To the design office,

We run the national post's sorting centres, where small parcels of up to 3 kg still go from belt to tray by hand. We want three-armed delta robots for this work and need their base unit: the frame with the three motor-driven joints that swing the arms. We expect to buy 300 a year, at a middle price.

The arms and the controller are already chosen. An arm measures 350 mm from joint to elbow, is 50 mm thick and bolts to an ISO 9409-1-63 flange, with its middle plane 34 mm off that face. Its hub has a 6 mm setting-pin hole 78 mm from the joint axis. The arms swing in three upright planes through the centre, from 45° above level to straight down. Each needs 48 Nm continuous, 143 Nm peak and 857°/s, with at most 0.5 mm of play at the elbow. The supply is 200 V, with 2,250 W for the three motors. If power fails, no arm may drop, even with a whole parcel on it.

The unit hangs from a pad up to 600 mm across, with 60 mm of free height beyond it. The pad has ten M8 threads on a 171 mm circle, five on each of two opposite sides, 18° apart. Please stay within an 800 mm circle, 400 mm below the pad and 60 kg.

Two cable conduits arrive near the top from opposite sides. Each fitting needs a 47 mm opening and four M4 threads on a 58 mm circle. An 18 mm vacuum hose must pass down to the gripper. We may later add a fourth axis at the centre: 80 mm flange, 5 mm thick, 60 mm body, eight M4 screws on 70 mm.

The halls are dusty, machines are wiped with damp cloths, and we work two shifts. A fitter must be able to change a motor without dismantling the frame, and reset the zero without measuring. The frame is earthed to IEC 60204-1 through our M5 lug. We buy spares by open tender, so another maker's drive units should fit.

**Design reasoning**

## What the arms ask of the base

- Holding: 3 kg at one elbow asks 3 × 9.81 × 0.35 = 10.3 Nm.
- Peak: 143 Nm is 143 / 0.35 = 409 N at the elbow.
- Frame: when one arm pushes against the other two, their moments add up. In the layout below an elbow is up to 623 mm from the hanging point, at 59° down, so they tip the frame with 2 × 409 × 0.623 = 510 Nm.
- Power: 48 Nm at 857°/s (15 rad/s) is about 720 W an arm, or 750 W at the motor with 96% gear efficiency. That is the whole supply shared by three.

## One ratio fits

A 750 W servo gives 2.4 Nm rated and 7.1 Nm peak at 3,000 rpm. The peak torque needs a ratio of at least 143 / (7.1 × 0.96) = 20.98. The speed allows at most 3,000 × 6 / 857 = 21.0. So the ratio is 21:1, in two planetary stages of 5.25 and 4.

| Choice | Option | At the brief's limits | Result |
|---|---|---|---|
| Gearing | Direct torque motor | At 30 kPa air-gap shear, a rotor 200 mm across and 76 mm long | Too heavy: its active rings, about 160 to 260 mm across, weigh some 19 kg, and three would use up nearly all of the 60 kg |
| | Single planetary stage, 10:1 | 7.1 × 10 × 0.96 = 68 Nm peak | Too weak |
| | Two planetary stages, 21:1 | 143 Nm, 857°/s | Chosen |
| Motor place | Folded back beside the gearing by a belt | Shorter, but adds stretch and a wearing part | Not needed |
| | In line, tangential to the frame | Motor ends in a 723 mm circle; 800 allowed | Chosen |
| Frame | One large casting | Three bores 120° apart in one 490 mm piece; one bad bore scraps it | Loses |
| | Three equal blocks between two plates | 900 small blocks a year, each bored on a lathe | Chosen |

## Getting the arms past the pad

The joint axes lie 140 mm from the centre and 234 mm below the hanging face. At 45° up, the arm's upper edge crosses the level of that face at 140 + 234 − 25√2 = 339 mm from the centre. The pad ends at 300, so 39 mm is left. The elbow end rises to 350 × 0.707 + 25 − 234 = 38.5 mm above the face, inside the 60 mm of free height.

This sets the least height of the neck: one 22 mm shorter than the chosen 118 mm would lift the elbow out of the free height. It also makes the plates stars instead of discs. Between the tips their edge is 75 mm from the centre, so the arms swing up and down past them. An arm hanging straight down clears that edge by 40 mm.

## Seating the reducer

The arm's middle plane must pass through the centre, and lies 34 mm off the output flange. The flange stands 5 mm proud of its block, so the block's face is 39 mm to one side of the radial line.

The reducer's mounting flange is 29 mm behind its output face. Bolted to the back of a 74 mm block, it would leave the output 45 mm inside. A 24 mm block would suit the reducer, but has no room for two rows of M10 frame screws. I therefore keep 74 mm, with the rows 44 mm apart, and sink the flange into a 146 mm seat from the motor side. A collar fills the seat behind it.

Eight M5 screws at 5 kN and a friction of 0.15 hold 8 × 5,000 × 0.15 × 0.0675 = 405 Nm, against 143.

The arm is overhung. Its plane is 51 mm from the nearer output bearing, and the bearings are 34 mm apart. The 409 N elbow force puts 409 × 85 / 34 = 1.0 kN on the nearer one.

## Plates and neck

The top plate is 26 mm thick, and 24 at its tips. Suppose it carried an arm's peak alone. The moment at the inner frame screws, 118 mm from the joint axis, is greatest with the arm 60° down: 409 N × (350 + 118) mm = 191 Nm. With both counterbores counted as open right through, 38 mm of width is left, and the stress is 52 MPa. 6061-T6 yields at about 276 MPa, but its fatigue strength is only about 97 MPa on smooth bars, and less at the counterbores' edges. Whether the plates, and the neck under its 510 Nm, last through two shifts of swings has to be worked out before release.

Mass settles the alloy. A block holds about 0.99 dm³ of metal, so steel blocks alone would add 3 × 5.1 = 15.3 kg and bring the unit to 65 kg.

| Piece | Count | Material | Process | What that asks of the shape |
|---|---|---|---|---|
| Bottom plate, 20 mm | 1 | 6061-T6, anodised | Plasma blank, routed from both faces | 7 mm inside corners |
| Top plate, 26 mm | 1 | 6061-T6, anodised | As the bottom plate | The same corners |
| Gearbox block | 3 | 6061-T6, anodised | Sawn bar, milled, bored on a lathe | Pilot and seat bored in one chucking |
| Reducer collar | 3 | 6061-T6, anodised | Turned from tube, then milled | A plain ring with notches |
| Neck | 1 | A356, T6 heat treatment, painted | Sand cast, turned, milled | A flanged bush without undercuts |
| Bracket | 2 | 6061-T6, anodised | Milled from flat bar | An open channel |

## Bought units

- Three size 110 reducers, 21:1, backlash under 3 arcmin, sealed and greased.
- Three 80 mm servos with a 24 V spring-applied brake and a 17-bit absolute encoder.
- ISO screws and dowels, the earth screw's washers, and screwed cable saddles.

## Leads, hose and earth

The conduits end at two brackets on the neck, and the harness comes down through its 105 mm bore. Before the arms go on, each motor's leads are looped over their own reducer and tied to a saddle under the top plate. A second saddle takes the harness. The hose leaves through a 20 mm hole in the bottom plate. The M5 earth screw sits on a bare spot face under the top plate. Anodising and paint would cut the other pieces off from it, so the faces on which they meet must be masked in both treatments, which the model does not show yet: the blocks' ends and the plates' tips, the neck's foot and the top plate under it, the neck's flats and the brackets' backs, the reducers' seats and the collars' inner faces.

## Assembly and service

1. Screw the saddles and the three dowelled blocks to the top plate.
2. Set the neck on top, tighten its screws from below and fit the earth screw, while the middle is open.
3. Add the bottom plate, then the brackets.
4. Slide in each reducer, with four short screws, then the collar with four long ones.
5. Slide in each motor, tighten its four screws, then the shaft clamp through the plugged hole facing outward.

A motor comes off in the reverse of step 5, with the frame untouched. The arm must be propped, the brake released to turn the clamp screw to its hole, and then the leads unplugged and untied. A gauge pin through the arm's hub into a 6 mm hole in the block then holds the arm level for the new zero. Its 0.01 mm of clearance at 78 mm is under 0.01°, before the hub's own play.

## Check against the brief

| Target | Verdict |
|---|---|
| 48 and 143 Nm, 857°/s | Speed met: 3,000 × 6 / 21 = 857°/s. Torque not shown: the motor's ratings give 48.4 and 143.1 Nm, without margin, and only at an assumed 96% efficiency. The reducer's efficiency and its own torque rating are to be confirmed; if it loses more, the motor must be stronger |
| 200 V, 2,250 W | 200 V met; 2,250 W missed with all three arms at full load and speed: it covers the rated output, 3 × 750 W, but not the motors' losses or acceleration peaks. Can the supply give more, or may the controller slow the arms? The draw over a working cycle is to be tested |
| 0.5 mm play at the elbow | Met by the reducer class: 3 arcmin is 0.31 mm |
| No drop at power failure | Met for the parcel at rest: 2.5 × 21 = 52.5 Nm against 10.3; with the arms' own weight, or in motion, to be tested |
| Arm swing, pad, free height | Met: 39 mm at the pad's edge, 21 mm overhead |
| 800 mm circle, 400 mm height | Met: 723 and 344 mm |
| 60 kg | Met on an estimate of 50 kg |
| Arm flange, pad threads, conduits, hose, fourth axis | Met: M6 threads on 63 mm; ten 9 mm holes on 171 mm; 47 mm openings with four M4 on 58 mm; a 20 mm hole for the 18 mm hose; an 80 mm seat, 5 mm deep, with a 60 mm bore and eight M4 on 70 mm. The hose needs an opening in the pad or a place in a conduit: which can you give it? |
| Motor change and zero | Met: four screws and the shaft clamp, with the frame untouched; a 6 mm pin hole 78 mm from the axis, as in the arm's hub |
| Dust and damp cloths | Met by the sealed reducer; motor to be tested; missed at the leads' nylon plugs, which are not sealed and, with 200 V near a damp cloth, need closed covers with gaskets, clear of the arms |
| Two shifts | Gear and bearing life to be tested; fatigue of plates and neck to be worked out |
| IEC 60204-1 earth | Point provided; the faces on which the frame's pieces meet still have to be masked; resistance to be tested |
| Spares from other makers | Flange sizes are plain; a second reducer source is to be confirmed |
| Middle price | Not costed; to be worked out from quotes for 300 units a year |

Weak spots I accept:

- The block's wall beside the seat is only 5 mm.
- The collar keeps out dirt but is not watertight.
- The bottom plate has 0.2 mm of play on its dowels, so a fourth axis may sit 0.1 mm off centre.
- The encoders sit on the motors and do not see gear play.
- An encoder lead left untied can hang in an arm's path, so the leads are tied before the arms go on, and again after a motor change, before the 200 V returns.

## Unstopped arms and open plugs

Only the controller limits the swing; there are no hard stops. With a wrong zero or a faulty drive, an arm could hit the pad or a fitter, so each needs a buffered stop just beyond either end of its swing. That need is missed: the stops' place and strength have to be worked out for an arm at full speed and 143 Nm. Within the swing no stop protects a fitter, so the motors' 200 V must be locked off before anyone reaches in.

The plug covers must close on the harness's leads as well as the motors', so their size and place have to be worked out with that harness.

The model that follows does not yet have these stops, the plug covers or the masked faces, and must not be released without them. The question of the supply is also open, and needs your answer first.

design.py (build123d, millimetres) builds the pieces and their assembly, and ends with product, the parts list, where each made piece names the folder of its shop programs. Its other words: bodies: what moves as one, the first standing still; joins: how the copies of a body hold; joints: a tree, each at 0 in the pose drawn; couples: gears, screws, belts and cables; cables: drawn only; order: each copy with the way it comes from, and how far; show: about six seconds of the product at work; part_of: the larger machine; yearly: how many are made in a year; spec: the ratings, loads, sizes and flows of such a product; drives: what moves each axis; tools: tool points with their payload. Part 1 of 2:

FILE: design.py
"""Base drive unit of a delta robot: three geared servo axes between two star plates, under a flanged neck."""
import math
from collections import namedtuple

from build123d import *


# ---- Frame. Sizes are those of drive 1, whose arm would point along +x and whose motor points to -y.
DRIVES = (0, 120, 240)
AXIS_R = 140                        # centre line to drive axis
ARM_GAP = 39                        # plane of the arm to the block's output face
BLOCK_W, BLOCK_H, BLOCK_T = 156, 180, 74
BOTTOM_T, TOP_T = 20, 26
WEB = 75                            # centre line to the straight edges between the tips
INSIDE_R, TIP_R = 7, 1
TIP_RELIEF, RELIEF_X, RELIEF_Y = 2, 70, -30
RUN_OUT = 2.5                       # the tips' chamfer stops so far short of each step
TIP_LINES, LINE_PITCH, LINE_L, LINE_W, LINE_DEPTH = 9, 7, 62, 1.5, 0.4  # fine milled lines along each tip
EDGE, LEAD = 0.5, 1                 # broken edges; lead-in of seats and spigots
SCREW_X, SCREW_Y = 60, 22           # frame screws, from the middle of a block's end
FRAME_M, FRAME_SCREW_L = 10, 30     # length
FRAME_THREAD = 24
DOWEL_D, DOWEL_X = 10, 40
DOWEL_L, DOWEL_IN_BLOCK, DOWEL_IN_PLATE = 24, 13, 12
COVER_M, COVER_THREAD = 5, 10       # for the robot's covers
WRIST_BORE, WRIST_SEAT, WRIST_SEAT_DEPTH = 60, 80, 5  # takes the optional fourth axis
WRIST_M, WRIST_PCD, WRIST_SCREWS = 4, 70, 8
PAD_M, PAD_PITCH, PAD_AT, PAD_ANGLES = 6, 20, (65, -5), (180, 300)
HOSE_D, HOSE_AT = 20, (52, 51)
TOP_BORE = 100
EARTH_M, EARTH_SCREW_L, EARTH_THREAD, EARTH_ANGLE = 5, 12, 12, 150  # the frame's earth point
EARTH_PAD, EARTH_PAD_DEPTH = 15, 0.5  # its spot face, masked in anodising
TOOTHED_WASHER, EARTH_WASHER, SPRING_WASHER = (5.3, 10, 0.6), (5.3, 10, 1), (5.3, 11, 1.2)  # DIN 6798 A, ISO 7089 and DIN 6796, pressed flat
SADDLE_X, SADDLE_Y = 53, (-92, -40)  # under the top plate, beside each block: the motor's leads are tied to one, the harness to the other
SADDLE_W, SADDLE_L, SADDLE_H, SADDLE_FOOT, STRAP_W, STRAP_T = 12, 18, 9, 2, 6.5, 2
SADDLE_M, SADDLE_SCREW_L, SADDLE_THREAD = 4, 10, 10
TIP_X = AXIS_R + BLOCK_W / 2
BLOCK_Y = -ARM_GAP - BLOCK_T / 2
AXIS_Z = BOTTOM_T + BLOCK_H / 2
TOP_Z = BOTTOM_T + BLOCK_H
NECK_Z = TOP_Z + TOP_T

# ---- Neck and brackets
NECK_D, NECK_BORE, NECK_H = 150, 105, 118
NECK_FLANGE_D, NECK_FLANGE_T, NECK_FILLET = 190, 12, 2
NECK_PCD, NECK_HOLE, NECK_HOLE_STEP, NECK_HOLES = 171, 9, 18, 5  # for M8 screws from below, each on an ISO 7089 washer and a bare seat
NECK_FLAT, WINDOW_W = 63, 60
SPIGOT_D, SPIGOT_H, SPIGOT_PLAY = 115, 4, 0.2
NECK_M, NECK_SCREW_L, NECK_THREAD, NECK_SCREW_PCD, NECK_SCREWS = 8, 35, 20, 130, 6
NECK_PIN_D, NECK_PIN_L, NECK_PIN_DEPTH, NECK_PIN_ANGLE = 6, 16, 9, 30
BRACKET_W, BRACKET_H, BRACKET_DEPTH, BRACKET_WALL = 85, 90, 47, 6
BRACKET_BORE, BRACKET_BORE_UP = 47, 16
BRACKET_HOLE, BRACKET_HOLE_DOWN = 12, 29
FITTING_M, FITTING_PCD = 4, 58
BRACKET_M, BRACKET_SCREW_X, BRACKET_SCREW_PITCH = 4, 36, 37
BRACKET_SCREW_L, BRACKET_THREAD = 50, 10
BRACKET_PIN_D, BRACKET_PIN_L, BRACKET_PIN_DEPTH, BRACKET_PIN_UP = 4, 12, 7, 18
BRACKET_PLAY = 0.5                  # above the sill, and under the face that the robot hangs by
WINDOW_H = BRACKET_H + 2 * BRACKET_PLAY
SILL_H = NECK_H - WINDOW_H

# ---- Standard screws: ISO 261 pitch and tap drill, ISO 273 clearance, ISO 4762 head, counterbore and its depth
PITCH = {2.5: 0.45, 3: 0.5, 4: 0.7, 5: 0.8, 6: 1, 8: 1.25, 10: 1.5}
TAP_DRILL = {4: 3.3, 5: 4.2, 6: 5, 8: 6.8, 10: 8.5}
CLEARANCE = {2.5: 2.9, 3: 3.4, 4: 4.5, 5: 5.5, 6: 6.6, 8: 9, 10: 11}
HEAD = {2.5: (4.5, 2), 3: (5.5, 2.5), 4: (7, 3), 5: (8.5, 4), 6: (10, 5), 8: (13, 6), 10: (16, 8)}  # diameter, key
COUNTERBORE = {4: (8, 4.5), 8: (15, 9), 10: (18, 10.5)}
REAM_STOCK, REAM_RUN_OUT = 0.2, 0.5
# Holes for ISO 2338 m6 dowels, under or over their size.
TIGHT, SNUG = -0.02, -0.01          # reamed, for the pressed end of a frame dowel, and of a small dowel that is shut in between two blind holes
EASY = 0.03                         # reamed, for the sliding end
FREE = 0.2                          # drilled, in the bottom plate, which goes over the dowels of three blocks at once

# ---- Reducer, size 110. Its z runs from the output face toward the motor.
OUTPUT_PROUD = 5                    # output face to the block
OUTPUT_D, OUTPUT_RECESS, OUTPUT_RECESS_DEPTH, OUTPUT_PCD, OUTPUT_M = 80, 40, 6, 63, 6  # ISO 9409-1-63-4-M6, with three more threads
OUTPUT_THREAD = 12
PILOT_D, NOSE_Z, SEAL_D = 110, 4, 90
FLANGE_D, FLANGE_Z, FLANGE_T = 145, 29, 8
MOUNT_PCD, MOUNT_M = 135, 5         # the size 110 flange has eight holes of 5.5
CASE_D, CASE_END = 116, 96
COVER_D, ADAPTER_Z, MOTOR_Z = 96, 111, 145
CASE_M, CASE_PCD, CASE_SCREWS, CASE_SCREW_Z = 4, 106, 8, 93
CASE_SCREW_L = 35
PLUG_D, PLUG_PITCH, PLUG_HEAD, PLUG_HEAD_T, PLUG_L, PLUG_SOCKET = 12, 1.5, 17, 3, 12, 7  # DIN 908
CLAMP_Y, CLAMP_Z = 14, 126
HOUSING_Z, RING_1_Z, COVER_Z, REGISTER_L = 6, 70, 90, 4
NOSE_M, NOSE_PITCH, NOSE_PLAY, NOSE_BORE, NOSE_SLOT = 100, 1, 0.2, 86, 8  # the seal holder's thread, its play in the block, its shoulder and key slots
MAIN_BEARING, MAIN_Z = (75, 95, 10), (12, 46)  # 71815 angular contact, back to back
SUN_BEARING, SUN_BEARING_Z = (35, 47, 7), 57   # 6807
INPUT_BEARING, INPUT_BEARING_Z = (30, 55, 13), 95  # 6006
OUTPUT_SEAL_Z, INPUT_SEAL, SEAL_T, LIP = 5, (35, 47), 5, 1.4
NUT_D, NUT_T, CARRIER_END = 86, 4, 64  # M75 x 1.5
MODULE_1, SUN_1, PLANET_1, GEAR_1_Z, FACE_1 = 0.8, 24, 39, 73, 12
MODULE_2, SUN_2, PLANET_2, GEAR_2_Z, FACE_2 = 1.25, 24, 24, 25, 18
PLANETS, PRESSURE_ANGLE = 3, 20
BACKLASH, NEEDLE_PLAY = 0.01, 0.004  # ground teeth and sorted needles: 2.1 arcmin at the output, 0.2 mm at the elbow
PIN_D, NEEDLE_D, WASHER_D, WASHER_T = 10, 2, 18, 1
PLANET_PLAY = 0.3                   # of a planet and its needles between their wear washers
PIN_2_Z, PIN_2_L, CAGE_D, CAGE_Z, CAGE_L = 17, 39, 66, 66, 24
CROSS_D, CROSS_L, CROSS_1_Z, CROSS_2_Z = 2.5, 14, 69, 50  # ISO 8752 spring pins through carriers and planet pins
COVER_ROOM, COVER_FLOOR, THRUST_BORE, THRUST_PRESS, END_PLAY = 72, 92, 50, 0.04, 0.2  # the first carrier's thrust washer, pressed into the cover
CLAMP_D, CLAMP_W, CLAMP_M, CLAMP_SCREW_L, CLAMP_SEAT, SLIT = 46, 15, 6, 20, 6, 1.5
ADAPTER_ROOM, ADAPTER_PCD, ADAPTER_ANGLE, ADAPTER_SCREW_Z, ADAPTER_SCREW_L = 56, 72, 55, 119, 16
CORD, CORD_GROOVE, CORD_W, ADAPTER_RING = 1.5, 1.2, 2, 60
CLIP_GROOVE, CLIP_T = 28.6, 1.5     # DIN 471, 30
THRUST_Z = CAGE_Z + CAGE_L + END_PLAY
RING_1, RING_2 = SUN_1 + 2 * PLANET_1, SUN_2 + 2 * PLANET_2
ORBIT_1, ORBIT_2 = MODULE_1 * (SUN_1 + PLANET_1) / 2, MODULE_2 * (SUN_2 + PLANET_2) / 2
STAGE_1, STAGE_2 = 1 + RING_1 / SUN_1, 1 + RING_2 / SUN_2
RATIO = STAGE_1 * STAGE_2           # 5.25 x 4 = 21

# ---- The reducer's seat in the block, and the collar that closes it
SEAT_D = 146
SEAT_Z = FLANGE_Z - OUTPUT_PROUD
COLLAR_L = BLOCK_T - SEAT_Z - FLANGE_T
COLLAR_D, COLLAR_BORE = SEAT_D - 0.3, CASE_D + 1
NOTCH_W, NOTCH_DEPTH = 10, 6
MOUNT_SCREW_L, MOUNT_THREAD, COLLAR_SCREW_L = 20, 14, 70
ZERO_PIN_D, ZERO_PIN_R, ZERO_PIN_DEPTH, ZERO_PIN_FIT = 6, 78, 12, 0.01  # 6 H7 for the zero gauge, straight above the axis

# ---- Servo motor, 80 frame. Its z runs from the flange face toward the tail.
FRAME, FRAME_FLAT, CORNER_D, FLUTE_R = 80, 48, 104, 5.5
MOTOR_PILOT, MOTOR_PILOT_H, MOTOR_PCD, MOTOR_M, MOTOR_FLANGE_T = 70, 3, 90, 5, 8
SHAFT_D, SHAFT_L, MOTOR_SCREW_L, MOTOR_THREAD = 19, 35, 20, 14
STATOR_CASE_Z, BRAKE_CASE_Z, CAP_Z, MOTOR_L = 10, 70, 121, 138
CAP_D, CAP_R, CAP_WALL, TAB_W, TAB_Y = 76, 6, 2, 26, 45
TIE_AT, TIE_Z, EAR_R, EAR_T = (21.5, 35), 78, 4, 3
RATING_W, RATING_L, RATING_T = 26, 14, 0.4
TIE_L, CAP_SCREW_L = 75, 10
STATOR_D, STATOR_BORE, YOKE_D, STACK_Z, STACK_L = 74, 42, 65, 21, 40
SLOTS, TOOTH_W, SHOE_T, COIL_T, POLES, MAGNET_T, AIR_GAP, ROTOR_SEAT = 12, 6, 2, 2.8, 10, 3, 0.5, 24
STATOR_SHRINK, SHAFT_PRESS = 0.1, 0.02  # the case is shrunk on the core and grips it when hot; rotor and brake hub are pressed on the shaft
FRONT_BEARING, FRONT_BEARING_Z = (20, 47, 14), 2  # 6204
WAVE_WASHER = (39, 46.5)            # strip of 0.5 in four waves, 3.2 high when free: it preloads both bearings with about 120 N
REAR_BEARING = (15, 35, 11)         # 6202
BRAKE_ROOM, BRAKE_D, BRAKE_Z, MAGNET_L, BRAKE_GAP, BRAKE_PCD = 68, 66, 83, 18, 0.2, 59
BRAKE_COIL, ARMATURE_T, DISC_D, DISC_T, END_PLATE_T, BRAKE_BORE = (36, 52, 14), 3.8, 52, 4, 3, 28
BRAKE_SEAT, BRAKE_SQUARE, SPACER_D, SPRING_D, SPRING_POCKET, BRAKE_SCREW_L = 14, 20, 5, 5, 10, 35
SPRINGS, SPRING_WIRE = 6, 0.8       # EN 10270-1 DH, nine active coils, ends ground, 15 long when free: each presses the armature with 30 N
ENCODER_SEAT, CODE_D, CODE_Z, BOARD_D, BOARD_Z, BOARD_T, POST_PCD = 8, 36, 125, 58, 128, 1.6, 48
CODE_BOND = 0.02                    # play of the code disc's hub, which is bonded on the shaft with retaining compound
BASE_Z, BASE_FOOT_D, BASE_SCREW_L = 117, 6, 12
PORT_W, PORT_Y, LEDGE_W, LEDGE_Y = 18, -20.5, 7, -31  # way of the power cores, with a bare ledge for the earth screw
LUG_X, LUG_Z, LUG_D, LUG_T, BARREL_Z, BARREL_D, BARREL_L = 5.5, 79, 6, 0.6, 74, 3.2, 5
LUG_WASHER, LUG_SCREW_L = (3.2, 6, 0.4), 8  # DIN 6798 A, pressed flat
ARMATURE_Z = BRAKE_Z + MAGNET_L + BRAKE_GAP
DISC_Z = ARMATURE_Z + ARMATURE_T
END_PLATE_Z = DISC_Z + DISC_T

# ---- Leads and plugs
POWER_D, SIGNAL_D = 6.5, 5.5
# An outlet: width, height, z and length; the width of its chamber, where the sheath ends, and x and z of its two screws
Outlet = namedtuple("Outlet", "w h z length chamber sheath_end screw_x screw_z")
POWER_OUTLET, SIGNAL_OUTLET = Outlet(23, 12, 58, 28, PORT_W, 68, 15, 75), Outlet(TAB_W, 10, CAP_Z, 16, 10, 128, 9.5, 129)
OUTLET_M, OUTLET_SCREW_L, OUTLET_THREAD, OUTLET_EAR_R, OUTLET_EAR_T, OUTLET_WALL = 2.5, 10, 7, 3, 4, 1.2
GASKET_T, GASKET_FREE, GROMMET_BORE = 0.8, 1, 0.88  # the gasket tightened and free; the grommet's free bore as a share of its lead
PLUG_LENGTH, CONTACT_PITCH, SLEEVE_D, SLEEVE_L = 26, 4.2, 10, 48
CORE_D, THIN_CORE_D, SIGNAL_CORE_D, CRIMP_DEPTH, SLEEVE_GRIP = 1.8, 1.4, 1, 4, 16
PLUG_W = 3 * CONTACT_PITCH + 3
POWER_Y, SIGNAL_Y = -(FRAME + POWER_OUTLET.h) / 2, -TAB_Y - SIGNAL_OUTLET.h / 2

UP = (Align.CENTER, Align.CENTER, Align.MIN)
DOWN = (Align.CENTER, Align.CENTER, Align.MAX)


# ======== Sketches and features that several pieces share
def polar(r, angle):
    return r * math.cos(math.radians(angle)), r * math.sin(math.radians(angle))


def turned(point, angle):
    return tuple(Vector(*point).rotate(Axis.Z, angle))[:2]


def bolt_circle(pcd, count, start=0):
    return [polar(pcd / 2, start + k * 360 / count) for k in range(count)]


def four(x, y):
    return [(x, y), (-x, y), (-x, -y), (x, -y)]


def on_tips(points):
    """Places on a block's end, as they lie on all three tips of a star plate."""
    return [turned((AXIS_R + x, BLOCK_Y + y), angle) for angle in DRIVES for x, y in points]


FRAME_SCREWS = four(SCREW_X, SCREW_Y)
DOWELS = [(-DOWEL_X, 0), (DOWEL_X, 0)]
COVER_HOLES = four(DOWEL_X, SCREW_Y)
PAD_HOLES = [turned((PAD_AT[0] + x, PAD_AT[1] + y), angle) for angle in PAD_ANGLES for x, y in four(PAD_PITCH / 2, PAD_PITCH / 2)]
NECK_PIN = polar(NECK_SCREW_PCD / 2, NECK_PIN_ANGLE)
EARTH_POINT = polar(NECK_SCREW_PCD / 2, EARTH_ANGLE)
FLANGE_HOLES = [polar(NECK_PCD / 2, side + (k - NECK_HOLES // 2) * NECK_HOLE_STEP) for side in (0, 180) for k in range(NECK_HOLES)]
BRACKET_SCREWS = [(side * BRACKET_SCREW_X, row * BRACKET_SCREW_PITCH) for side in (-1, 1) for row in (-1, 0, 1)]
BRACKET_PINS = [(side * BRACKET_SCREW_X, BRACKET_PIN_UP) for side in (-1, 1)]
FITTING_HOLES = [(x, y + BRACKET_BORE_UP) for x, y in bolt_circle(FITTING_PCD, 4, 45)]
WRIST_HOLES, NECK_SCREW_HOLES = bolt_circle(WRIST_PCD, WRIST_SCREWS), bolt_circle(NECK_SCREW_PCD, NECK_SCREWS)
MOUNT_HOLES, COLLAR_HOLES = bolt_circle(MOUNT_PCD, 4), bolt_circle(MOUNT_PCD, 4, 45)
SADDLES = [Rot(0, 0, angle) * Pos(SADDLE_X, y, 0) for angle in DRIVES for y in SADDLE_Y]
SADDLE_HOLES = [tuple(place.position)[:2] for place in SADDLES]
LINE_ROWS = [BLOCK_Y + (k - TIP_LINES // 2) * LINE_PITCH for k in range(TIP_LINES)]
ZERO_PIN = (0, ZERO_PIN_R)
MOTOR_HOLES = bolt_circle(MOTOR_PCD, 4, 45)
ADAPTER_HOLES = bolt_circle(ADAPTER_PCD, 4, ADAPTER_ANGLE)
CASE_HOLES = bolt_circle(CASE_PCD, CASE_SCREWS, 180 / CASE_SCREWS)
TIES, EARS = four(*TIE_AT), four(*TIE_AT[::-1])
BRAKE_SCREWS, BRAKE_SPRINGS, POSTS = bolt_circle(BRAKE_PCD, 3, 90), bolt_circle(BRAKE_PCD, SPRINGS), bolt_circle(POST_PCD, 3, 90)
BASE_SCREWS = bolt_circle(BRAKE_PCD, 3, 30)


def star_corners():
    """The star plates' outline, anticlockwise, as (x, y, corner radius)."""
    back = ARM_GAP + BLOCK_T
    heel = (back * math.sin(math.radians(60)) - WEB) / math.cos(math.radians(60))
    tip = [((heel, -back), 0), ((TIP_X, -back), TIP_R), ((TIP_X, -ARM_GAP), TIP_R), ((WEB, -ARM_GAP), INSIDE_R)]
    return [(*turned(point, angle), r) for angle in DRIVES for point, r in tip]


def star():
    corners = star_corners()
    with BuildSketch() as sketch:
        Polygon(*[c[:2] for c in corners], align=None)
        for radius in (INSIDE_R, TIP_R):
            fillet([sketch.vertices().sort_by_distance((x, y, 0))[0] for x, y, r in corners if r == radius], radius)
    return sketch.sketch


def section(*points):
    """The half section of a round piece, from (diameter, z) corners."""
    return Face(Wire.make_polygon([(d / 2, 0, z) for d, z in points]))


def ring(bore, outside, z, length):
    return section((bore, z), (outside, z), (outside, z + length), (bore, z + length))


def gear(module, teeth, z, internal=False, turn=0):
    """Involute teeth with one on +x, turned by so many pitches; internal: the room inside a ring gear."""
    pitch_r = module * teeth / 2
    alpha = math.radians(PRESSURE_ANGLE)
    base_r = pitch_r * math.cos(alpha)
    root_r, tip_r = (pitch_r - module, pitch_r + 1.25 * module) if internal else (pitch_r - 1.25 * module, pitch_r + module)
    foot_r = root_r if internal else max(base_r, pitch_r - 0.7 * module)
    thickness = math.pi * module / 2 + (BACKLASH if internal else -BACKLASH) / 2

    def flank(tooth, side, r):
        roll = math.acos(base_r / max(r, foot_r))
        half = thickness / 2 / pitch_r + math.tan(alpha) - alpha - math.tan(roll) + roll
        return Vector(*polar(r, (tooth + turn) * 360 / teeth + side * math.degrees(half)), z)

    low, high = (math.sqrt(r ** 2 - base_r ** 2) for r in (foot_r, tip_r))
    radii = [math.hypot(base_r, low + (high - low) * k / 6) for k in range(7)]
    edges = []
    for k in range(teeth):
        for side in (-1, 1):
            edges.append(Edge.make_spline([flank(k, side, r) for r in radii], parameters=list(range(len(radii)))))
            if not internal:
                edges.append(Edge.make_line(flank(k, side, root_r), flank(k, side, foot_r)))
        edges += [Edge.make_line(flank(k, -1, tip_r), flank(k, 1, tip_r)), Edge.make_line(flank(k, 1, root_r), flank(k + 1, -1, root_r))]
    return Face(Wire(edges))


def planet_windows(module, teeth, orbit, z):
    """The rooms of three planets in their carrier, open to the outside."""
    width = module * (teeth + 2) + 2
    with BuildSketch(Plane.XY.offset(z)) as sketch:
        with PolarLocations(orbit + width / 2, PLANETS):
            SlotCenterToCenter(width, width)
    return sketch.sketch


def cross_holes(orbit, z):
    """For the spring pins that lock three planet pins in their carrier, driven in from outside."""
    with PolarLocations(orbit - CROSS_L / 2, PLANETS):
        with Locations(Pos(0, 0, z) * Rot(0, 90, 0)):
            Cylinder(CROSS_D / 2, 2 * CROSS_L, align=UP, mode=Mode.SUBTRACT)


def underside(y, *points):
    """Places (x, z) on a face under the motor, their z pointing down."""
    return [Pos(x, y, z) * Rot(90, 0, 0) for x, z in points]


def outlet_screws(outlet, y):
    return underside(y, *[(side * outlet.screw_x, outlet.screw_z) for side in (-1, 1)])


def motor_flange(z):
    with BuildSketch(Plane.XY.offset(z)) as sketch:
        Rectangle(FRAME, FRAME)
        Circle(CORNER_D / 2, mode=Mode.INTERSECT)
    return sketch.sketch


def motor_body(z):
    """The motor's square, with its corners cut and fluted for the key of the mounting screws."""
    with BuildSketch(Plane.XY.offset(z)) as sketch:
        Rectangle(FRAME, FRAME)
        chamfer(sketch.vertices(), (FRAME - FRAME_FLAT) / 2)
        with Locations(*MOTOR_HOLES):
            Circle(FLUTE_R, mode=Mode.SUBTRACT)
    return sketch.sketch


def circles(points, d, z):
    with BuildSketch(Plane.XY.offset(z)) as sketch:
        with Locations(*points):
            Circle(d / 2)
    return sketch.sketch


def bores(points, d, z, length):
    extrude(circles(points, d, z), length, dir=(0, 0, 1), mode=Mode.SUBTRACT)


def above(points, z):
    return Locations(*[Pos(x, y, z) for x, y in points])


def below(points, z=0):
    return Locations(*[Pos(x, y, z) * Rot(180, 0, 0) for x, y in points])


def drill_depth(size, thread):
    return thread + 3 * PITCH[size]


def tapped(size, thread):
    """A blind tapped hole at each of the current locations."""
    Cylinder(size / 2, thread, align=DOWN, mode=Mode.SUBTRACT)
    Cylinder(TAP_DRILL[size] / 2, drill_depth(size, thread), align=DOWN, mode=Mode.SUBTRACT)


def reamed(d, depth, fit=0):
    """A blind dowel hole with its lead-in at each of the current locations."""
    Cylinder((d + fit) / 2, depth, align=DOWN, mode=Mode.SUBTRACT)
    Cylinder((d - REAM_STOCK) / 2, depth + REAM_RUN_OUT, align=DOWN, mode=Mode.SUBTRACT)
    Cone(d / 2 - EDGE, d / 2 + EDGE, 2 * EDGE, align=DOWN, mode=Mode.SUBTRACT)


def counterbored(size, through):
    Cylinder(CLEARANCE[size] / 2, through, align=DOWN, mode=Mode.SUBTRACT)
    Cylinder(COUNTERBORE[size][0] / 2, COUNTERBORE[size][1], align=DOWN, mode=Mode.SUBTRACT)


# ======== Made pieces
def make_bottom_plate():
    floor = BOTTOM_T - WRIST_SEAT_DEPTH
    with BuildPart() as plate:
        extrude(star(), BOTTOM_T)
        chamfer(plate.faces().filter_by(Plane.XY).edges(), EDGE)
        revolve(section((0, 0), (WRIST_BORE + 2 * EDGE, 0), (WRIST_BORE, EDGE), (WRIST_BORE, floor), (WRIST_SEAT, floor), (WRIST_SEAT, BOTTOM_T - EDGE),
                        (WRIST_SEAT + 2 * EDGE, BOTTOM_T), (0, BOTTOM_T)), mode=Mode.SUBTRACT)
        bores(WRIST_HOLES, WRIST_M, 0, floor)
        bores(PAD_HOLES, PAD_M, 0, BOTTOM_T)
        for face in (above([HOSE_AT], BOTTOM_T), below([HOSE_AT])):
            with face:
                CounterSinkHole(HOSE_D / 2, HOSE_D / 2 + EDGE, BOTTOM_T, 90)
        with below(on_tips(FRAME_SCREWS)):
            counterbored(FRAME_M, BOTTOM_T)
        with above(on_tips(DOWELS), BOTTOM_T):
            CounterSinkHole((DOWEL_D + FREE) / 2, DOWEL_D / 2 + EDGE, DOWEL_IN_PLATE, 90)
    return plate.part


def make_top_plate():
    tip_t, floor = TOP_T - TIP_RELIEF, TOP_T - SPIGOT_H - EDGE
    with BuildPart() as plate:
        extrude(star(), TOP_T)
        chamfer(plate.faces().filter_by(Plane.XY).edges(), EDGE)
        with BuildSketch(Plane.XY.offset(tip_t)):
            with PolarLocations(0, len(DRIVES)):
                with Locations((RELIEF_X, RELIEF_Y)):
                    RectangleRounded(BLOCK_H, BLOCK_H, INSIDE_R, align=(Align.MIN, Align.MAX))
        extrude(amount=TIP_RELIEF, mode=Mode.SUBTRACT)
        rim = Pos(0, 0, tip_t) * star().wire()
        chamfer(plate.faces().filter_by(Plane.XY).group_by(Axis.Z)[1].edges().filter_by(lambda edge: rim.distance_to(edge @ 0.5) < EDGE / 10), EDGE)
        with BuildSketch(Plane.XY.offset(tip_t)):
            add(star())
            with PolarLocations(0, len(DRIVES)):
                with Locations((RELIEF_X + RUN_OUT, RELIEF_Y - RUN_OUT)):
                    Rectangle(BLOCK_H, BLOCK_H, align=(Align.MIN, Align.MAX), mode=Mode.SUBTRACT)
        extrude(amount=-EDGE)
        revolve(section((0, 0), (TOP_BORE + 2 * EDGE, 0), (TOP_BORE, EDGE), (TOP_BORE, floor), (SPIGOT_D, floor), (SPIGOT_D, TOP_T - EDGE),
                        (SPIGOT_D + 2 * EDGE, TOP_T), (0, TOP_T)), mode=Mode.SUBTRACT)  # register of the neck
        with above(on_tips(FRAME_SCREWS), tip_t):
            counterbored(FRAME_M, tip_t)
        with below(on_tips(DOWELS)):
            CounterSinkHole((DOWEL_D + EASY) / 2, DOWEL_D / 2 + EDGE, TOP_T, 90)
        with above(on_tips(COVER_HOLES), tip_t):
            tapped(COVER_M, COVER_THREAD)
        with below(NECK_SCREW_HOLES):
            counterbored(NECK_M, TOP_T)
        with above([NECK_PIN], TOP_T):
            reamed(NECK_PIN_D, NECK_PIN_DEPTH, SNUG)
        bores([EARTH_POINT], EARTH_PAD, 0, EARTH_PAD_DEPTH)
        with below([EARTH_POINT], EARTH_PAD_DEPTH):
            tapped(EARTH_M, EARTH_THREAD)
        with below(SADDLE_HOLES):
            tapped(SADDLE_M, SADDLE_THREAD)
        with BuildSketch(Plane.XY.offset(tip_t)):
            with PolarLocations(0, len(DRIVES)):
                with Locations(*[(AXIS_R, y) for y in LINE_ROWS]):
                    SlotCenterToCenter(LINE_L, LINE_W)
        extrude(amount=-LINE_DEPTH, mode=Mode.SUBTRACT)
    return plate.part


def make_gearbox_block():
    """z runs along the bore from the output face; y is up."""
    with BuildPart() as block:
        Box(BLOCK_W, BLOCK_H, BLOCK_T, align=UP)
        output_face, motor_face = block.faces().filter_by(Plane.XY).sort_by(Axis.Z)
        chamfer(output_face.edges() + motor_face.edges().filter_by(Axis.X), EDGE)
        revolve(section((0, 0), (PILOT_D + 2 * EDGE, 0), (PILOT_D, EDGE), (PILOT_D, SEAT_Z - LEAD), (PILOT_D + 2 * LEAD, SEAT_Z), (SEAT_D, SEAT_Z),
                        (SEAT_D, BLOCK_T - EDGE), (SEAT_D + 2 * EDGE, BLOCK_T), (0, BLOCK_T)), mode=Mode.SUBTRACT)  # 110 H7 for the reducer's pilot
        bores(COLLAR_HOLES, MOUNT_M, 0, SEAT_Z)
        with above(MOUNT_HOLES, SEAT_Z):
            tapped(MOUNT_M, MOUNT_THREAD)
        with below([ZERO_PIN]):
            reamed(ZERO_PIN_D, ZERO_PIN_DEPTH, ZERO_PIN_FIT)
        for side in (-1, 1):
            end = Plane((0, side * BLOCK_H / 2, BLOCK_T / 2), x_dir=(1, 0, 0), z_dir=(0, side, 0))
            with Locations(end):
                with Locations(*FRAME_SCREWS):
                    tapped(FRAME_M, FRAME_THREAD)
                with Locations(*DOWELS):
                    reamed(DOWEL_D, DOWEL_IN_BLOCK, TIGHT)
    return block.part


def make_reducer_collar():
    """Closes the seat flush with the block against dirt and wash water, and carries the four long screws. A key reaches the four short ones through it."""
    with BuildPart() as collar:
        revolve(ring(COLLAR_BORE, COLLAR_D, 0, COLLAR_L))
        chamfer(collar.edges().filter_by(GeomType.CIRCLE), EDGE)
        bores(COLLAR_HOLES, CLEARANCE[MOUNT_M], 0, COLLAR_L)
        bores(MOUNT_HOLES, CLEARANCE[MOUNT_M], 0, COLLAR_L)  # for the key
        with BuildSketch():
            with PolarLocations(MOUNT_PCD / 2 + NOTCH_W / 2, len(MOUNT_HOLES)):
                SlotCenterToCenter(NOTCH_W, NOTCH_W)
        extrude(amount=NOTCH_DEPTH, mode=Mode.SUBTRACT)
    return collar.part


def neck_section():
    spigot, under = SPIGOT_D - SPIGOT_PLAY, NECK_H - NECK_FLANGE_T
    return [(NECK_BORE, -SPIGOT_H + EDGE), (NECK_BORE + 2 * EDGE, -SPIGOT_H), (spigot - 2 * LEAD, -SPIGOT_H), (spigot, -SPIGOT_H + LEAD), (spigot, 0),
            (NECK_D - 2 * EDGE, 0), (NECK_D, EDGE), (NECK_D, under), (NECK_FLANGE_D - 2 * EDGE, under), (NECK_FLANGE_D, under + EDGE),
            (NECK_FLANGE_D, NECK_H - EDGE), (NECK_FLANGE_D - 2 * EDGE, NECK_H), (NECK_BORE + 2 * EDGE, NECK_H), (NECK_BORE, NECK_H - EDGE)]


def make_neck():
    """Cast in A356-T6, since the robot hangs by it."""
    with BuildPart() as neck:
        profile = section(*neck_section())
        revolve(profile.fillet_2d(NECK_FILLET, [profile.vertices().sort_by_distance((NECK_D / 2, 0, NECK_H - NECK_FLANGE_T))[0]]))
        with BuildSketch(Plane.XY.offset(SILL_H)):
            Rectangle(WINDOW_W, NECK_FLANGE_D)
            with GridLocations(0, 2 * NECK_FLAT + NECK_BORE, 1, 2):
                Rectangle(NECK_FLANGE_D, NECK_BORE)
        extrude(amount=WINDOW_H, mode=Mode.SUBTRACT)
        bores(FLANGE_HOLES, NECK_HOLE, NECK_H - NECK_FLANGE_T, NECK_FLANGE_T)
        with below(NECK_SCREW_HOLES):
            tapped(NECK_M, NECK_THREAD)
        with below([NECK_PIN]):
            reamed(NECK_PIN_D, NECK_PIN_DEPTH, EASY)
        for flat in bracket_seats():
            with Locations(flat):
                with Locations(*BRACKET_SCREWS):
                    tapped(BRACKET_M, BRACKET_THREAD)
                with Locations(*BRACKET_PINS):
                    reamed(BRACKET_PIN_D, BRACKET_PIN_DEPTH, SNUG)
    return neck.part


def bracket_seats():
    return [Rot(0, 0, angle) * Pos(0, -NECK_FLAT, SILL_H + WINDOW_H / 2) * Rot(90, 0, 0) for angle in (0, 180)]


def make_bracket():
    """z runs out from the neck's flat; y is up."""
    inside = BRACKET_DEPTH - BRACKET_WALL
    with BuildPart() as bracket:
        Box(BRACKET_W, BRACKET_H, BRACKET_DEPTH, align=UP)
        chamfer(bracket.faces().sort_by(Axis.Z)[-1].edges(), EDGE)
        Box(WINDOW_W, BRACKET_H, inside, align=UP, mode=Mode.SUBTRACT)
        with above([(0, BRACKET_BORE_UP)], BRACKET_DEPTH):
            CounterSinkHole(BRACKET_BORE / 2, BRACKET_BORE / 2 + EDGE, BRACKET_WALL, 90)
        bores([(0, -BRACKET_HOLE_DOWN)], BRACKET_HOLE, inside, BRACKET_WALL)
        bores(FITTING_HOLES, FITTING_M, inside, BRACKET_WALL)
        with above(BRACKET_SCREWS, BRACKET_DEPTH):
            counterbored(BRACKET_M, BRACKET_DEPTH)
        with below(BRACKET_PINS):
            reamed(BRACKET_PIN_D, BRACKET_PIN_DEPTH, EASY)
    return bracket.part


# ======== Standard parts
def make_screw(size, length):
    """ISO 4762."""
    head, key = HEAD[size]
    tip = min(0.6, 0.12 * size)
    with BuildPart() as screw:
        revolve(section((0, -length), (size - 2 * tip, -length), (size, tip - length), (size, 0), (head, 0), (head, 0.9 * size), (head - 0.2 * size, size), (0, size)))
        with BuildSketch(Plane.XY.offset(size)):
            RegularPolygon(key / 2, 6, major_radius=False)
        extrude(amount=-0.55 * size, mode=Mode.SUBTRACT)
    return screw.part


def make_dowel(d, length):
    """ISO 2338."""
    with BuildPart() as pin:
        Cylinder(d / 2, length, align=UP)
        chamfer(pin.edges().filter_by(GeomType.CIRCLE), d / 10)
    return pin.part


def make_sleeve(bore, outside, length):
    with BuildPart() as sleeve:
        revolve(ring(bore, outside, 0, length))
    return sleeve.part


def make_toothed_washer(bore, outside, thickness):
    """DIN 6798 A."""
    with BuildPart() as washer:
        revolve(ring(bore, outside, 0, thickness))
        with PolarLocations(outside / 2, 12):
            Box((outside - bore) / 2, thickness, thickness, align=UP, mode=Mode.SUBTRACT)
    return washer.part


def make_saddle():
    """A screwed mount for a cable tie, which passes along x over the screw's head."""
    with BuildPart() as saddle:
        with BuildSketch():
            RectangleRounded(SADDLE_W, SADDLE_L, 2)
        extrude(amount=SADDLE_H)
        with Locations((0, 0, SADDLE_H - 1)):
            Box(SADDLE_W, STRAP_W, STRAP_T, align=DOWN, mode=Mode.SUBTRACT)
        with Locations((0, 0, SADDLE_H)):
            CounterBoreHole(CLEARANCE[SADDLE_M] / 2, COUNTERBORE[SADDLE_M][0] / 2, SADDLE_H - SADDLE_FOOT)
    return saddle.part


def make_o_ring(bore):
    with BuildPart() as o_ring:
        Torus((bore + CORD) / 2, CORD / 2)
    return o_ring.part


def raceway(bore, outside, width):
    """Pitch diameter and ball diameter of a ball bearing."""
    return (bore + outside) / 2, round(0.29 * (outside - bore), 1)


def make_inner_ring(bore, outside, width):
    """With its balls and their cage."""
    pitch, ball = raceway(bore, outside, width)
    with BuildPart() as inner:
        revolve(ring(bore, pitch - 0.6 * ball, 0, width))
        revolve(ring(pitch - 0.2 * ball, pitch + 0.2 * ball, (width - 0.2 * ball) / 2, 0.2 * ball))
        with above(bolt_circle(pitch, int(1.7 * pitch / ball), 10), width / 2):
            Sphere(ball / 2)
    return inner.part


def make_outer_ring(bore, outside, width):
    pitch, ball = raceway(bore, outside, width)
    with BuildPart() as outer:
        revolve(ring(pitch + 0.6 * ball, outside, 0, width))
        chamfer(outer.edges().filter_by(GeomType.CIRCLE).group_by(Edge.radius)[-1], 0.3)
        with Locations((0, 0, width / 2)):
            Torus(pitch / 2, ball / 2 + 0.02, mode=Mode.SUBTRACT)
    return outer.part


def make_lip_seal(shaft, outside):
    """The lip is drawn free; the shaft stretches it."""
    with BuildPart() as seal:
        revolve(section((outside, 0), (outside, SEAL_T), (outside - 3, SEAL_T), (outside - 3, 1.5), (shaft + 3.5, 1.5), (shaft + 3.5, 4), (shaft + 1.5, 4),
                        (shaft - LIP, 3.4), (shaft - LIP, 3), (shaft + 1, 1.5), (shaft + 1, 0)))
    return seal.part


# ======== Parts of the bought reducer
def make_reducer_housing():
    """Pilot, mounting flange and the ring gear of the second stage."""
    seat, width = MAIN_BEARING[1:]
    pilot, back = PILOT_D - 0.02, FLANGE_Z + FLANGE_T
    with BuildPart() as housing:
        revolve(section((0, HOUSING_Z), (pilot - 2 * EDGE, HOUSING_Z), (pilot, HOUSING_Z + EDGE), (pilot, FLANGE_Z), (FLANGE_D - 2 * EDGE, FLANGE_Z),
                        (FLANGE_D, FLANGE_Z + EDGE), (FLANGE_D, back), (CASE_D, back), (CASE_D, RING_1_Z), (0, RING_1_Z)))
        bores([(0, 0)], NOSE_M + 2 * CORD_GROOVE, HOUSING_Z, CORD_W)
        bores([(0, 0)], NOSE_M, 0, MAIN_Z[0])
        bores([(0, 0)], seat, 0, MAIN_Z[0] + width)
        bores([(0, 0)], seat, MAIN_Z[1], RING_1_Z)
        extrude(gear(MODULE_2, RING_2, 0, internal=True, turn=0.5), RING_1_Z, dir=(0, 0, 1), mode=Mode.SUBTRACT)
        bores(MOUNT_HOLES + COLLAR_HOLES, CLEARANCE[MOUNT_M], FLANGE_Z, FLANGE_T)
        bores(CASE_HOLES, CASE_M, CASE_SCREW_Z - CASE_SCREW_L - 2, CASE_SCREW_L)
    return housing.part


def make_seal_holder():
    """Screwed into the housing up to its rim, over an O-ring, and locked; the slots for its key lie behind the seal."""
    rim, shoulder, end = PILOT_D - NOSE_PLAY, OUTPUT_SEAL_Z + SEAL_T, MAIN_Z[0] - END_PLAY
    with BuildPart() as holder:
        revolve(section((SEAL_D + 2 * EDGE, NOSE_Z), (rim - 2 * EDGE, NOSE_Z), (rim, NOSE_Z + EDGE), (rim, HOUSING_Z), (NOSE_M, HOUSING_Z), (NOSE_M, end),
                        (NOSE_BORE, end), (NOSE_BORE, shoulder), (SEAL_D, shoulder), (SEAL_D, NOSE_Z + EDGE)))
        with BuildSketch(Plane.XY.offset(shoulder)):
            with PolarLocations(0, 2, angular_range=180):
                Rectangle(SEAL_D - 1, NOSE_SLOT)
        extrude(amount=end - shoulder, mode=Mode.SUBTRACT)
    return holder.part


def make_output_flange():
    """One piece with the carrier of the second stage."""
    journal, sun_room = MAIN_BEARING[0], MODULE_2 * (SUN_2 + 2) + 2
    holes = bolt_circle(OUTPUT_PCD, 8, 90)
    with BuildPart() as flange:
        revolve(section((0, OUTPUT_RECESS_DEPTH), (OUTPUT_RECESS, OUTPUT_RECESS_DEPTH), (OUTPUT_RECESS, LEAD), (OUTPUT_RECESS + 2 * LEAD, 0), (OUTPUT_D - 2 * LEAD, 0),
                        (OUTPUT_D, LEAD), (OUTPUT_D, MAIN_Z[0]), (journal, MAIN_Z[0]), (journal, CARRIER_END), (SUN_BEARING[1], CARRIER_END),
                        (SUN_BEARING[1], SUN_BEARING_Z), (SUN_BEARING[1] - 4, SUN_BEARING_Z), (SUN_BEARING[1] - 4, SUN_BEARING_Z - 2), (sun_room, SUN_BEARING_Z - 2),
                        (sun_room, GEAR_2_Z - 3), (0, GEAR_2_Z - 3)))
        extrude(planet_windows(MODULE_2, PLANET_2, ORBIT_2, GEAR_2_Z - WASHER_T), FACE_2 + 2 * WASHER_T, mode=Mode.SUBTRACT)
        bores(bolt_circle(2 * ORBIT_2, PLANETS), PIN_D, PIN_2_Z, CARRIER_END)
        cross_holes(ORBIT_2, CROSS_2_Z)
        with below(holes[1:]):
            CounterSinkHole(OUTPUT_M / 2, OUTPUT_M / 2 + EDGE, OUTPUT_THREAD, 90)
        with below(holes[:1]):
            reamed(OUTPUT_M, OUTPUT_M)
    return flange.part


def make_lock_nut():
    with BuildPart() as nut:
        revolve(ring(MAIN_BEARING[0], NUT_D, 0, NUT_T))
        with PolarLocations(NUT_D / 2, 4):
            Box(4, 6, NUT_T, align=UP, mode=Mode.SUBTRACT)
    return nut.part


def make_planet(module, teeth, face):
    """A gap faces the sun."""
    with BuildPart() as planet:
        extrude(gear(module, teeth, 0, turn=0 if teeth % 2 else 0.5), face - PLANET_PLAY, dir=(0, 0, 1))
        Hole((PIN_D + NEEDLE_PLAY) / 2 + NEEDLE_D)
    return planet.part


def make_planet_pin(length, cross_z):
    with BuildPart() as pin:
        add(make_dowel(PIN_D, length))
        with Locations(Pos(0, 0, cross_z) * Rot(0, 90, 0)):
            Hole(CROSS_D / 2, PIN_D)
    return pin.part


def make_needle_cage(face):
    pitch = PIN_D + NEEDLE_D
    with BuildPart() as cage:
        extrude(circles(bolt_circle(pitch, 16), NEEDLE_D, 0), face - PLANET_PLAY)
        revolve(ring(pitch - 1, pitch + 1, 0, face - PLANET_PLAY))
    return cage.part


def make_sun_carrier():
    """The carrier of the first stage, one piece with the sun of the second; it runs between its bearing's shoulder and the cover's thrust washer."""
    journal, sun_end, neck = SUN_BEARING[0], GEAR_2_Z + FACE_2 + 1, MODULE_2 * (SUN_2 - 4)
    sun_room = MODULE_1 * (SUN_1 + 2) + 2
    with BuildPart() as carrier:
        revolve(section((0, sun_end), (neck, sun_end), (neck, SUN_BEARING_Z), (journal, SUN_BEARING_Z), (journal, CARRIER_END), (journal + 3, CARRIER_END),
                        (journal + 3, CAGE_Z), (CAGE_D, CAGE_Z), (CAGE_D, CAGE_Z + CAGE_L), (sun_room, CAGE_Z + CAGE_L), (sun_room, GEAR_1_Z - 2), (0, GEAR_1_Z - 2)))
        extrude(gear(MODULE_2, SUN_2, GEAR_2_Z - 1), FACE_2 + 2, dir=(0, 0, 1))
        extrude(planet_windows(MODULE_1, PLANET_1, ORBIT_1, GEAR_1_Z - WASHER_T), FACE_1 + 2 * WASHER_T, mode=Mode.SUBTRACT)
        bores(bolt_circle(2 * ORBIT_1, PLANETS), PIN_D, CAGE_Z, CAGE_L)
        cross_holes(ORBIT_1, CROSS_1_Z)
    return carrier.part


def register(z):
    """Corners of a spigot that ends at z, with its O-ring groove."""
    d, root = MAIN_BEARING[1], MAIN_BEARING[1] - 2 * CORD_GROOVE
    return [(d, z - REGISTER_L), (d, z - 3), (root, z - 3), (root, z - 1), (d, z - 1), (d, z)]


def make_input_ring_gear():
    with BuildPart() as ring_gear:
        revolve(section((NUT_D, RING_1_Z), (NUT_D, RING_1_Z - REGISTER_L), *register(RING_1_Z), (CASE_D, RING_1_Z), (CASE_D, COVER_Z - EDGE), (CASE_D - 2 * EDGE, COVER_Z),
                        (MAIN_BEARING[1], COVER_Z), (MAIN_BEARING[1], COVER_Z - REGISTER_L), (0, COVER_Z - REGISTER_L), (0, RING_1_Z)))
        extrude(gear(MODULE_1, RING_1, RING_1_Z, internal=True), COVER_Z - RING_1_Z, dir=(0, 0, 1), mode=Mode.SUBTRACT)
        bores(CASE_HOLES, CLEARANCE[CASE_M], RING_1_Z, COVER_Z)
    return ring_gear.part


def make_input_cover():
    room, seat, groove = COVER_ROOM, INPUT_BEARING[1], ADAPTER_RING + CORD
    with BuildPart() as cover:
        revolve(section((room, COVER_Z - REGISTER_L), *register(COVER_Z), (CASE_D, COVER_Z), (CASE_D, CASE_END - LEAD), (CASE_D - 2 * LEAD, CASE_END), (COVER_D, CASE_END),
                        (COVER_D, ADAPTER_Z - LEAD), (COVER_D - 2 * LEAD, ADAPTER_Z), (seat, ADAPTER_Z), (seat, INPUT_BEARING_Z), (seat - 7, INPUT_BEARING_Z),
                        (seat - 7, COVER_FLOOR), (room, COVER_FLOOR)))
        revolve(ring(groove - CORD_W, groove + CORD_W, ADAPTER_Z - CORD_GROOVE, CORD_GROOVE), mode=Mode.SUBTRACT)
        bores(CASE_HOLES, CLEARANCE[CASE_M], COVER_Z, CASE_END)
        bores(CASE_HOLES, COUNTERBORE[CASE_M][0], CASE_SCREW_Z, CASE_END)
        bores(ADAPTER_HOLES, CASE_M, ADAPTER_SCREW_Z - ADAPTER_SCREW_L - 2, ADAPTER_SCREW_L)
    return cover.part


def make_input_sun():
    """One piece with the slit hub that grips the motor shaft."""
    journal, sun_end, neck = INPUT_BEARING[0], GEAR_1_Z + FACE_1 + 1, MODULE_1 * (SUN_1 - 3)
    shoulder, clip = INPUT_BEARING_Z + INPUT_BEARING[2], INPUT_BEARING_Z - CLIP_T
    root, end = CLAMP_Z - CLAMP_W / 2 - SLIT, CLAMP_Z + CLAMP_W / 2
    with BuildPart() as sun:
        revolve(section((0, sun_end), (neck, sun_end), (neck, clip - 2), (journal, clip - 2), (journal, clip), (CLIP_GROOVE, clip), (CLIP_GROOVE, INPUT_BEARING_Z),
                        (journal, INPUT_BEARING_Z), (journal, shoulder), (INPUT_SEAL[0], shoulder), (INPUT_SEAL[0], root), (CLAMP_D, root), (CLAMP_D, end),
                        (SHAFT_D + 2 * EDGE, end), (SHAFT_D, end - EDGE), (SHAFT_D, shoulder), (0, shoulder)))
        extrude(gear(MODULE_1, SUN_1, GEAR_1_Z - 1), FACE_1 + 2, dir=(0, 0, 1))
        with Locations((0, 0, root)):
            Box(CLAMP_D, CLAMP_D, SLIT, align=(Align.CENTER, Align.MIN, Align.MIN), mode=Mode.SUBTRACT)
            Box(SLIT, CLAMP_D, end, align=(Align.CENTER, Align.MIN, Align.MIN), mode=Mode.SUBTRACT)
        with Locations(Pos(0, CLAMP_Y, CLAMP_Z) * Rot(0, 90, 0)):
            Hole(CLAMP_M / 2, CLAMP_D)
            Cylinder(CLEARANCE[CLAMP_M] / 2, CLAMP_D, align=UP, mode=Mode.SUBTRACT)
            with Locations((0, 0, CLAMP_SEAT)):
                Cylinder(HEAD[CLAMP_M][0] / 2 + 0.25, CLAMP_D, align=UP, mode=Mode.SUBTRACT)
    return sun.part


def make_circlip():
    with BuildPart() as clip:
        revolve(ring(CLIP_GROOVE, INPUT_BEARING[0] + 6, 0, CLIP_T), revolution_arc=330)
    return clip.part


def make_motor_adapter():
    seat, bearing_end, floor = INPUT_BEARING[1], INPUT_BEARING_Z + INPUT_BEARING[2], MOTOR_Z - MOTOR_PILOT_H - 1
    with BuildPart() as adapter:
        extrude(motor_flange(ADAPTER_Z), MOTOR_Z - ADAPTER_Z)
        chamfer(adapter.faces().filter_by(Plane.XY).edges(), EDGE)
        revolve(ring(seat - 7, seat, bearing_end, ADAPTER_Z - bearing_end))
        revolve(section((0, ADAPTER_Z), (INPUT_SEAL[1], ADAPTER_Z), (INPUT_SEAL[1], ADAPTER_Z + SEAL_T), (ADAPTER_ROOM, ADAPTER_Z + SEAL_T), (ADAPTER_ROOM, floor),
                        (MOTOR_PILOT, floor), (MOTOR_PILOT, MOTOR_Z - EDGE), (MOTOR_PILOT + 2 * EDGE, MOTOR_Z), (0, MOTOR_Z)), mode=Mode.SUBTRACT)
        bores(ADAPTER_HOLES, CLEARANCE[CASE_M], ADAPTER_Z, MOTOR_Z)
        bores(ADAPTER_HOLES, HEAD[CASE_M][0] + 0.5, ADAPTER_SCREW_Z, MOTOR_Z)
        with above(MOTOR_HOLES, MOTOR_Z):
            tapped(MOTOR_M, MOTOR_THREAD)
        with Locations(Pos(FRAME / 2, CLAMP_Y, CLAMP_Z) * Rot(0, 90, 0)):
            CounterBoreHole(PLUG_D / 2, PLUG_HEAD / 2 + 0.5, PLUG_HEAD_T, FRAME / 3)
    return adapter.part


def make_access_plug():
    with BuildPart() as plug:
        revolve(section((0, -PLUG_L), (PLUG_D - 2 * EDGE, -PLUG_L), (PLUG_D, EDGE - PLUG_L), (PLUG_D, 0), (PLUG_HEAD, 0), (PLUG_HEAD, PLUG_HEAD_T), (0, PLUG_HEAD_T)))
        with BuildSketch(Plane.XY.offset(PLUG_HEAD_T)):
            RegularPolygon(3, 6, major_radius=False)
        extrude(amount=-PLUG_SOCKET, mode=Mode.SUBTRACT)
    return plug.part


# ======== Parts of the bought servo motor
def make_front_shield():
    pilot, seat, boss_end = MOTOR_PILOT - 0.02, FRONT_BEARING[1], FRONT_BEARING_Z + FRONT_BEARING[2]
    with BuildPart() as shield:
        extrude(motor_flange(0), MOTOR_FLANGE_T)
        extrude(motor_body(MOTOR_FLANGE_T), STATOR_CASE_Z - MOTOR_FLANGE_T)
        revolve(section((0, -MOTOR_PILOT_H), (pilot - 2 * EDGE, -MOTOR_PILOT_H), (pilot, EDGE - MOTOR_PILOT_H), (pilot, 0), (0, 0)))
        revolve(ring(BRAKE_ROOM, STATOR_D, STATOR_CASE_Z, 3))
        revolve(ring(seat, seat + 8, STATOR_CASE_Z, boss_end - STATOR_CASE_Z))
        revolve(section((0, -MOTOR_PILOT_H), (SHAFT_D + 2, -MOTOR_PILOT_H), (SHAFT_D + 2, 0), (seat, 0), (seat, boss_end), (0, boss_end)), mode=Mode.SUBTRACT)
        bores(MOTOR_HOLES, CLEARANCE[MOTOR_M], 0, MOTOR_FLANGE_T)
        bores(TIES, 3, TIE_Z - TIE_L - 1, STATOR_CASE_Z)
    return shield.part

def make_stator_case():
    with BuildPart() as case:
        extrude(motor_body(STATOR_CASE_Z), BRAKE_CASE_Z - STATOR_CASE_Z)
        bores([(0, 0)], STATOR_D, 0, BRAKE_CASE_Z)
        bores(TIES, CLEARANCE[3], 0, BRAKE_CASE_Z)
    return case.part


def make_rating_plate():
    with BuildPart() as plate:
        with BuildSketch(Plane.XZ):
            RectangleRounded(RATING_W, RATING_L, 1)
        extrude(amount=-RATING_T)
    return plate.part


def make_stator_core():
    with BuildPart() as core:
        with BuildSketch(Plane.XY.offset(STACK_Z)):
            Circle(STATOR_BORE / 2 + SHOE_T)
            with PolarLocations(STATOR_BORE / 2, SLOTS, 180 / SLOTS):
                Rectangle(3 * SHOE_T, SHOE_T, mode=Mode.SUBTRACT)
            with PolarLocations(YOKE_D / 4 + 1, SLOTS):
                Rectangle(YOKE_D / 2, TOOTH_W)
            Circle(STATOR_BORE / 2, mode=Mode.SUBTRACT)
        extrude(amount=STACK_L)
        revolve(ring(YOKE_D, STATOR_D + STATOR_SHRINK, STACK_Z, STACK_L))
    return core.part


def make_stator_winding():
    """A coil on each tooth, and the ring that links them into three phases."""
    inner, outer = STATOR_BORE / 2 + SHOE_T + 0.5, YOKE_D / 2 - 1
    with BuildPart() as winding:
        with BuildSketch(Plane.YZ.offset(inner)):
            with Locations((0, STACK_Z + STACK_L / 2)):
                RectangleRounded(TOOTH_W + 2 * COIL_T, STACK_L + 2 * COIL_T, COIL_T)
                Rectangle(TOOTH_W, STACK_L, mode=Mode.SUBTRACT)
        coil = extrude(amount=outer - inner, mode=Mode.PRIVATE)
        with PolarLocations(0, SLOTS):
            add(coil)
        revolve(ring(2 * inner + 4, 2 * outer - 2, STACK_Z + STACK_L + 2, 3))
    return winding.part


def make_motor_shaft():
    front, rear, brake_end = FRONT_BEARING_Z + FRONT_BEARING[2], BRAKE_CASE_Z + REAR_BEARING[2], END_PLATE_Z + END_PLATE_T
    with BuildPart() as shaft:
        revolve(section((0, -SHAFT_L), (SHAFT_D - 2 * LEAD, -SHAFT_L), (SHAFT_D, LEAD - SHAFT_L), (SHAFT_D, 0), (FRONT_BEARING[0], 0), (FRONT_BEARING[0], front),
                        (ROTOR_SEAT, front), (ROTOR_SEAT, BRAKE_CASE_Z - 3), (REAR_BEARING[0] + 4, BRAKE_CASE_Z - 3), (REAR_BEARING[0] + 4, BRAKE_CASE_Z),
                        (REAR_BEARING[0], BRAKE_CASE_Z), (REAR_BEARING[0], rear), (BRAKE_SEAT, rear), (BRAKE_SEAT, brake_end), (ENCODER_SEAT, brake_end),
                        (ENCODER_SEAT, CODE_Z + 1), (0, CODE_Z + 1)))
    return shaft.part


def make_magnet_rotor():
    outside = STATOR_BORE / 2 - AIR_GAP
    with BuildPart() as rotor:
        with BuildSketch(Plane.XY.offset(STACK_Z)):
            Circle(outside)
            with PolarLocations(outside, POLES):
                Rectangle(2 * MAGNET_T, 1.5, mode=Mode.SUBTRACT)
            Circle((ROTOR_SEAT - SHAFT_PRESS) / 2, mode=Mode.SUBTRACT)
        extrude(amount=STACK_L)
    return rotor.part


def make_brake_case():
    seat, seat_end = REAR_BEARING[1], BRAKE_CASE_Z + REAR_BEARING[2]
    with BuildPart() as case:
        extrude(motor_body(BRAKE_CASE_Z), CAP_Z - BRAKE_CASE_Z)
        chamfer(case.faces().sort_by(Axis.Z)[-1].edges(), EDGE)
        revolve(ring(BRAKE_ROOM, STATOR_D, BRAKE_CASE_Z - 3, 3))
        revolve(section((0, BRAKE_CASE_Z), (seat, BRAKE_CASE_Z), (seat, seat_end), (seat - 5, seat_end), (seat - 5, BRAKE_Z), (BRAKE_ROOM, BRAKE_Z),
                        (BRAKE_ROOM, CAP_Z), (0, CAP_Z)), mode=Mode.SUBTRACT)
        with BuildSketch(Plane.XY.offset(TIE_Z)):  # channels over the tie screws
            with Locations(*four(TIE_AT[0], FRAME / 2)):
                SlotCenterToCenter(FRAME - 2 * TIE_AT[1], HEAD[3][0] + 1, rotation=90)
        extrude(amount=CAP_Z - TIE_Z, mode=Mode.SUBTRACT)
        with BuildSketch(Plane.XY.offset(BRAKE_CASE_Z)):  # way of the wires, beside the earth screw's ledge
            side, step = PORT_W / 2, PORT_W / 2 - LEDGE_W
            Polygon((-side, -FRAME / 2), (side, -FRAME / 2), (side, LEDGE_Y), (step, LEDGE_Y), (step, PORT_Y), (-side, PORT_Y), align=None)
        extrude(amount=BRAKE_Z - BRAKE_CASE_Z, mode=Mode.SUBTRACT)
        with Locations(*underside(LEDGE_Y, (LUG_X, LUG_Z))):
            Cylinder(3 / 2, LUG_SCREW_L, align=DOWN, mode=Mode.SUBTRACT)
        with Locations(*outlet_screws(POWER_OUTLET, -FRAME / 2)):
            Cylinder(OUTLET_M / 2, OUTLET_THREAD, align=DOWN, mode=Mode.SUBTRACT)
        bores(TIES, CLEARANCE[3], BRAKE_CASE_Z, TIE_Z)
        bores(EARS, 3, CAP_Z - CAP_SCREW_L, CAP_SCREW_L)
        bores(BRAKE_SCREWS, 3, END_PLATE_Z + END_PLATE_T - BRAKE_SCREW_L - 2, MAGNET_L)
    return case.part


def make_earth_lug():
    """An angled ring terminal, crimped on the power lead's earth core; z points away from the ledge."""
    barrel = [(0, BARREL_Z - LUG_Z)]
    with BuildPart() as lug:
        with BuildSketch():
            Circle(LUG_D / 2)
            Rectangle(BARREL_D - 1, LUG_Z - BARREL_Z, align=(Align.CENTER, Align.MAX))
            Circle(LUG_WASHER[0] / 2, mode=Mode.SUBTRACT)
        extrude(amount=LUG_T)
        extrude(circles(barrel, BARREL_D, 0), BARREL_L)
        bores(barrel, CORE_D, LUG_T, BARREL_L)
    return lug.part


def make_brake_magnet():
    face = BRAKE_Z + MAGNET_L
    with BuildPart() as magnet:
        revolve(ring(BRAKE_SEAT + 6, BRAKE_D, BRAKE_Z, MAGNET_L))
        revolve(ring(*BRAKE_COIL[:2], face - BRAKE_COIL[2], BRAKE_COIL[2]), mode=Mode.SUBTRACT)
        bores(BRAKE_SCREWS, CLEARANCE[3], BRAKE_Z, MAGNET_L)
        bores(BRAKE_SPRINGS, SPRING_D + 0.3, face - SPRING_POCKET, SPRING_POCKET)
        with Locations((0, -BRAKE_COIL[1] / 2 + 2, BRAKE_Z)):  # way of the coil's leads
            Box(PORT_W, 8, MAGNET_L - BRAKE_COIL[2], align=UP, mode=Mode.SUBTRACT)
    return magnet.part


def make_brake_plate(thickness, hole):
    with BuildPart() as plate:
        revolve(ring(BRAKE_BORE, BRAKE_D, 0, thickness))
        bores(BRAKE_SCREWS, hole, 0, thickness)
    return plate.part


def make_brake_end_plate():
    """Tapped for the encoder's base."""
    with BuildPart() as plate:
        add(make_brake_plate(END_PLATE_T, CLEARANCE[3]))
        bores(BASE_SCREWS, 3, 0, END_PLATE_T)
    return plate.part


def make_brake_disc():
    with BuildPart() as disc:
        with BuildSketch():
            Circle(DISC_D / 2)
            RectangleRounded(BRAKE_SQUARE + 0.05, BRAKE_SQUARE + 0.05, 3, mode=Mode.SUBTRACT)
        extrude(amount=DISC_T)
    return disc.part
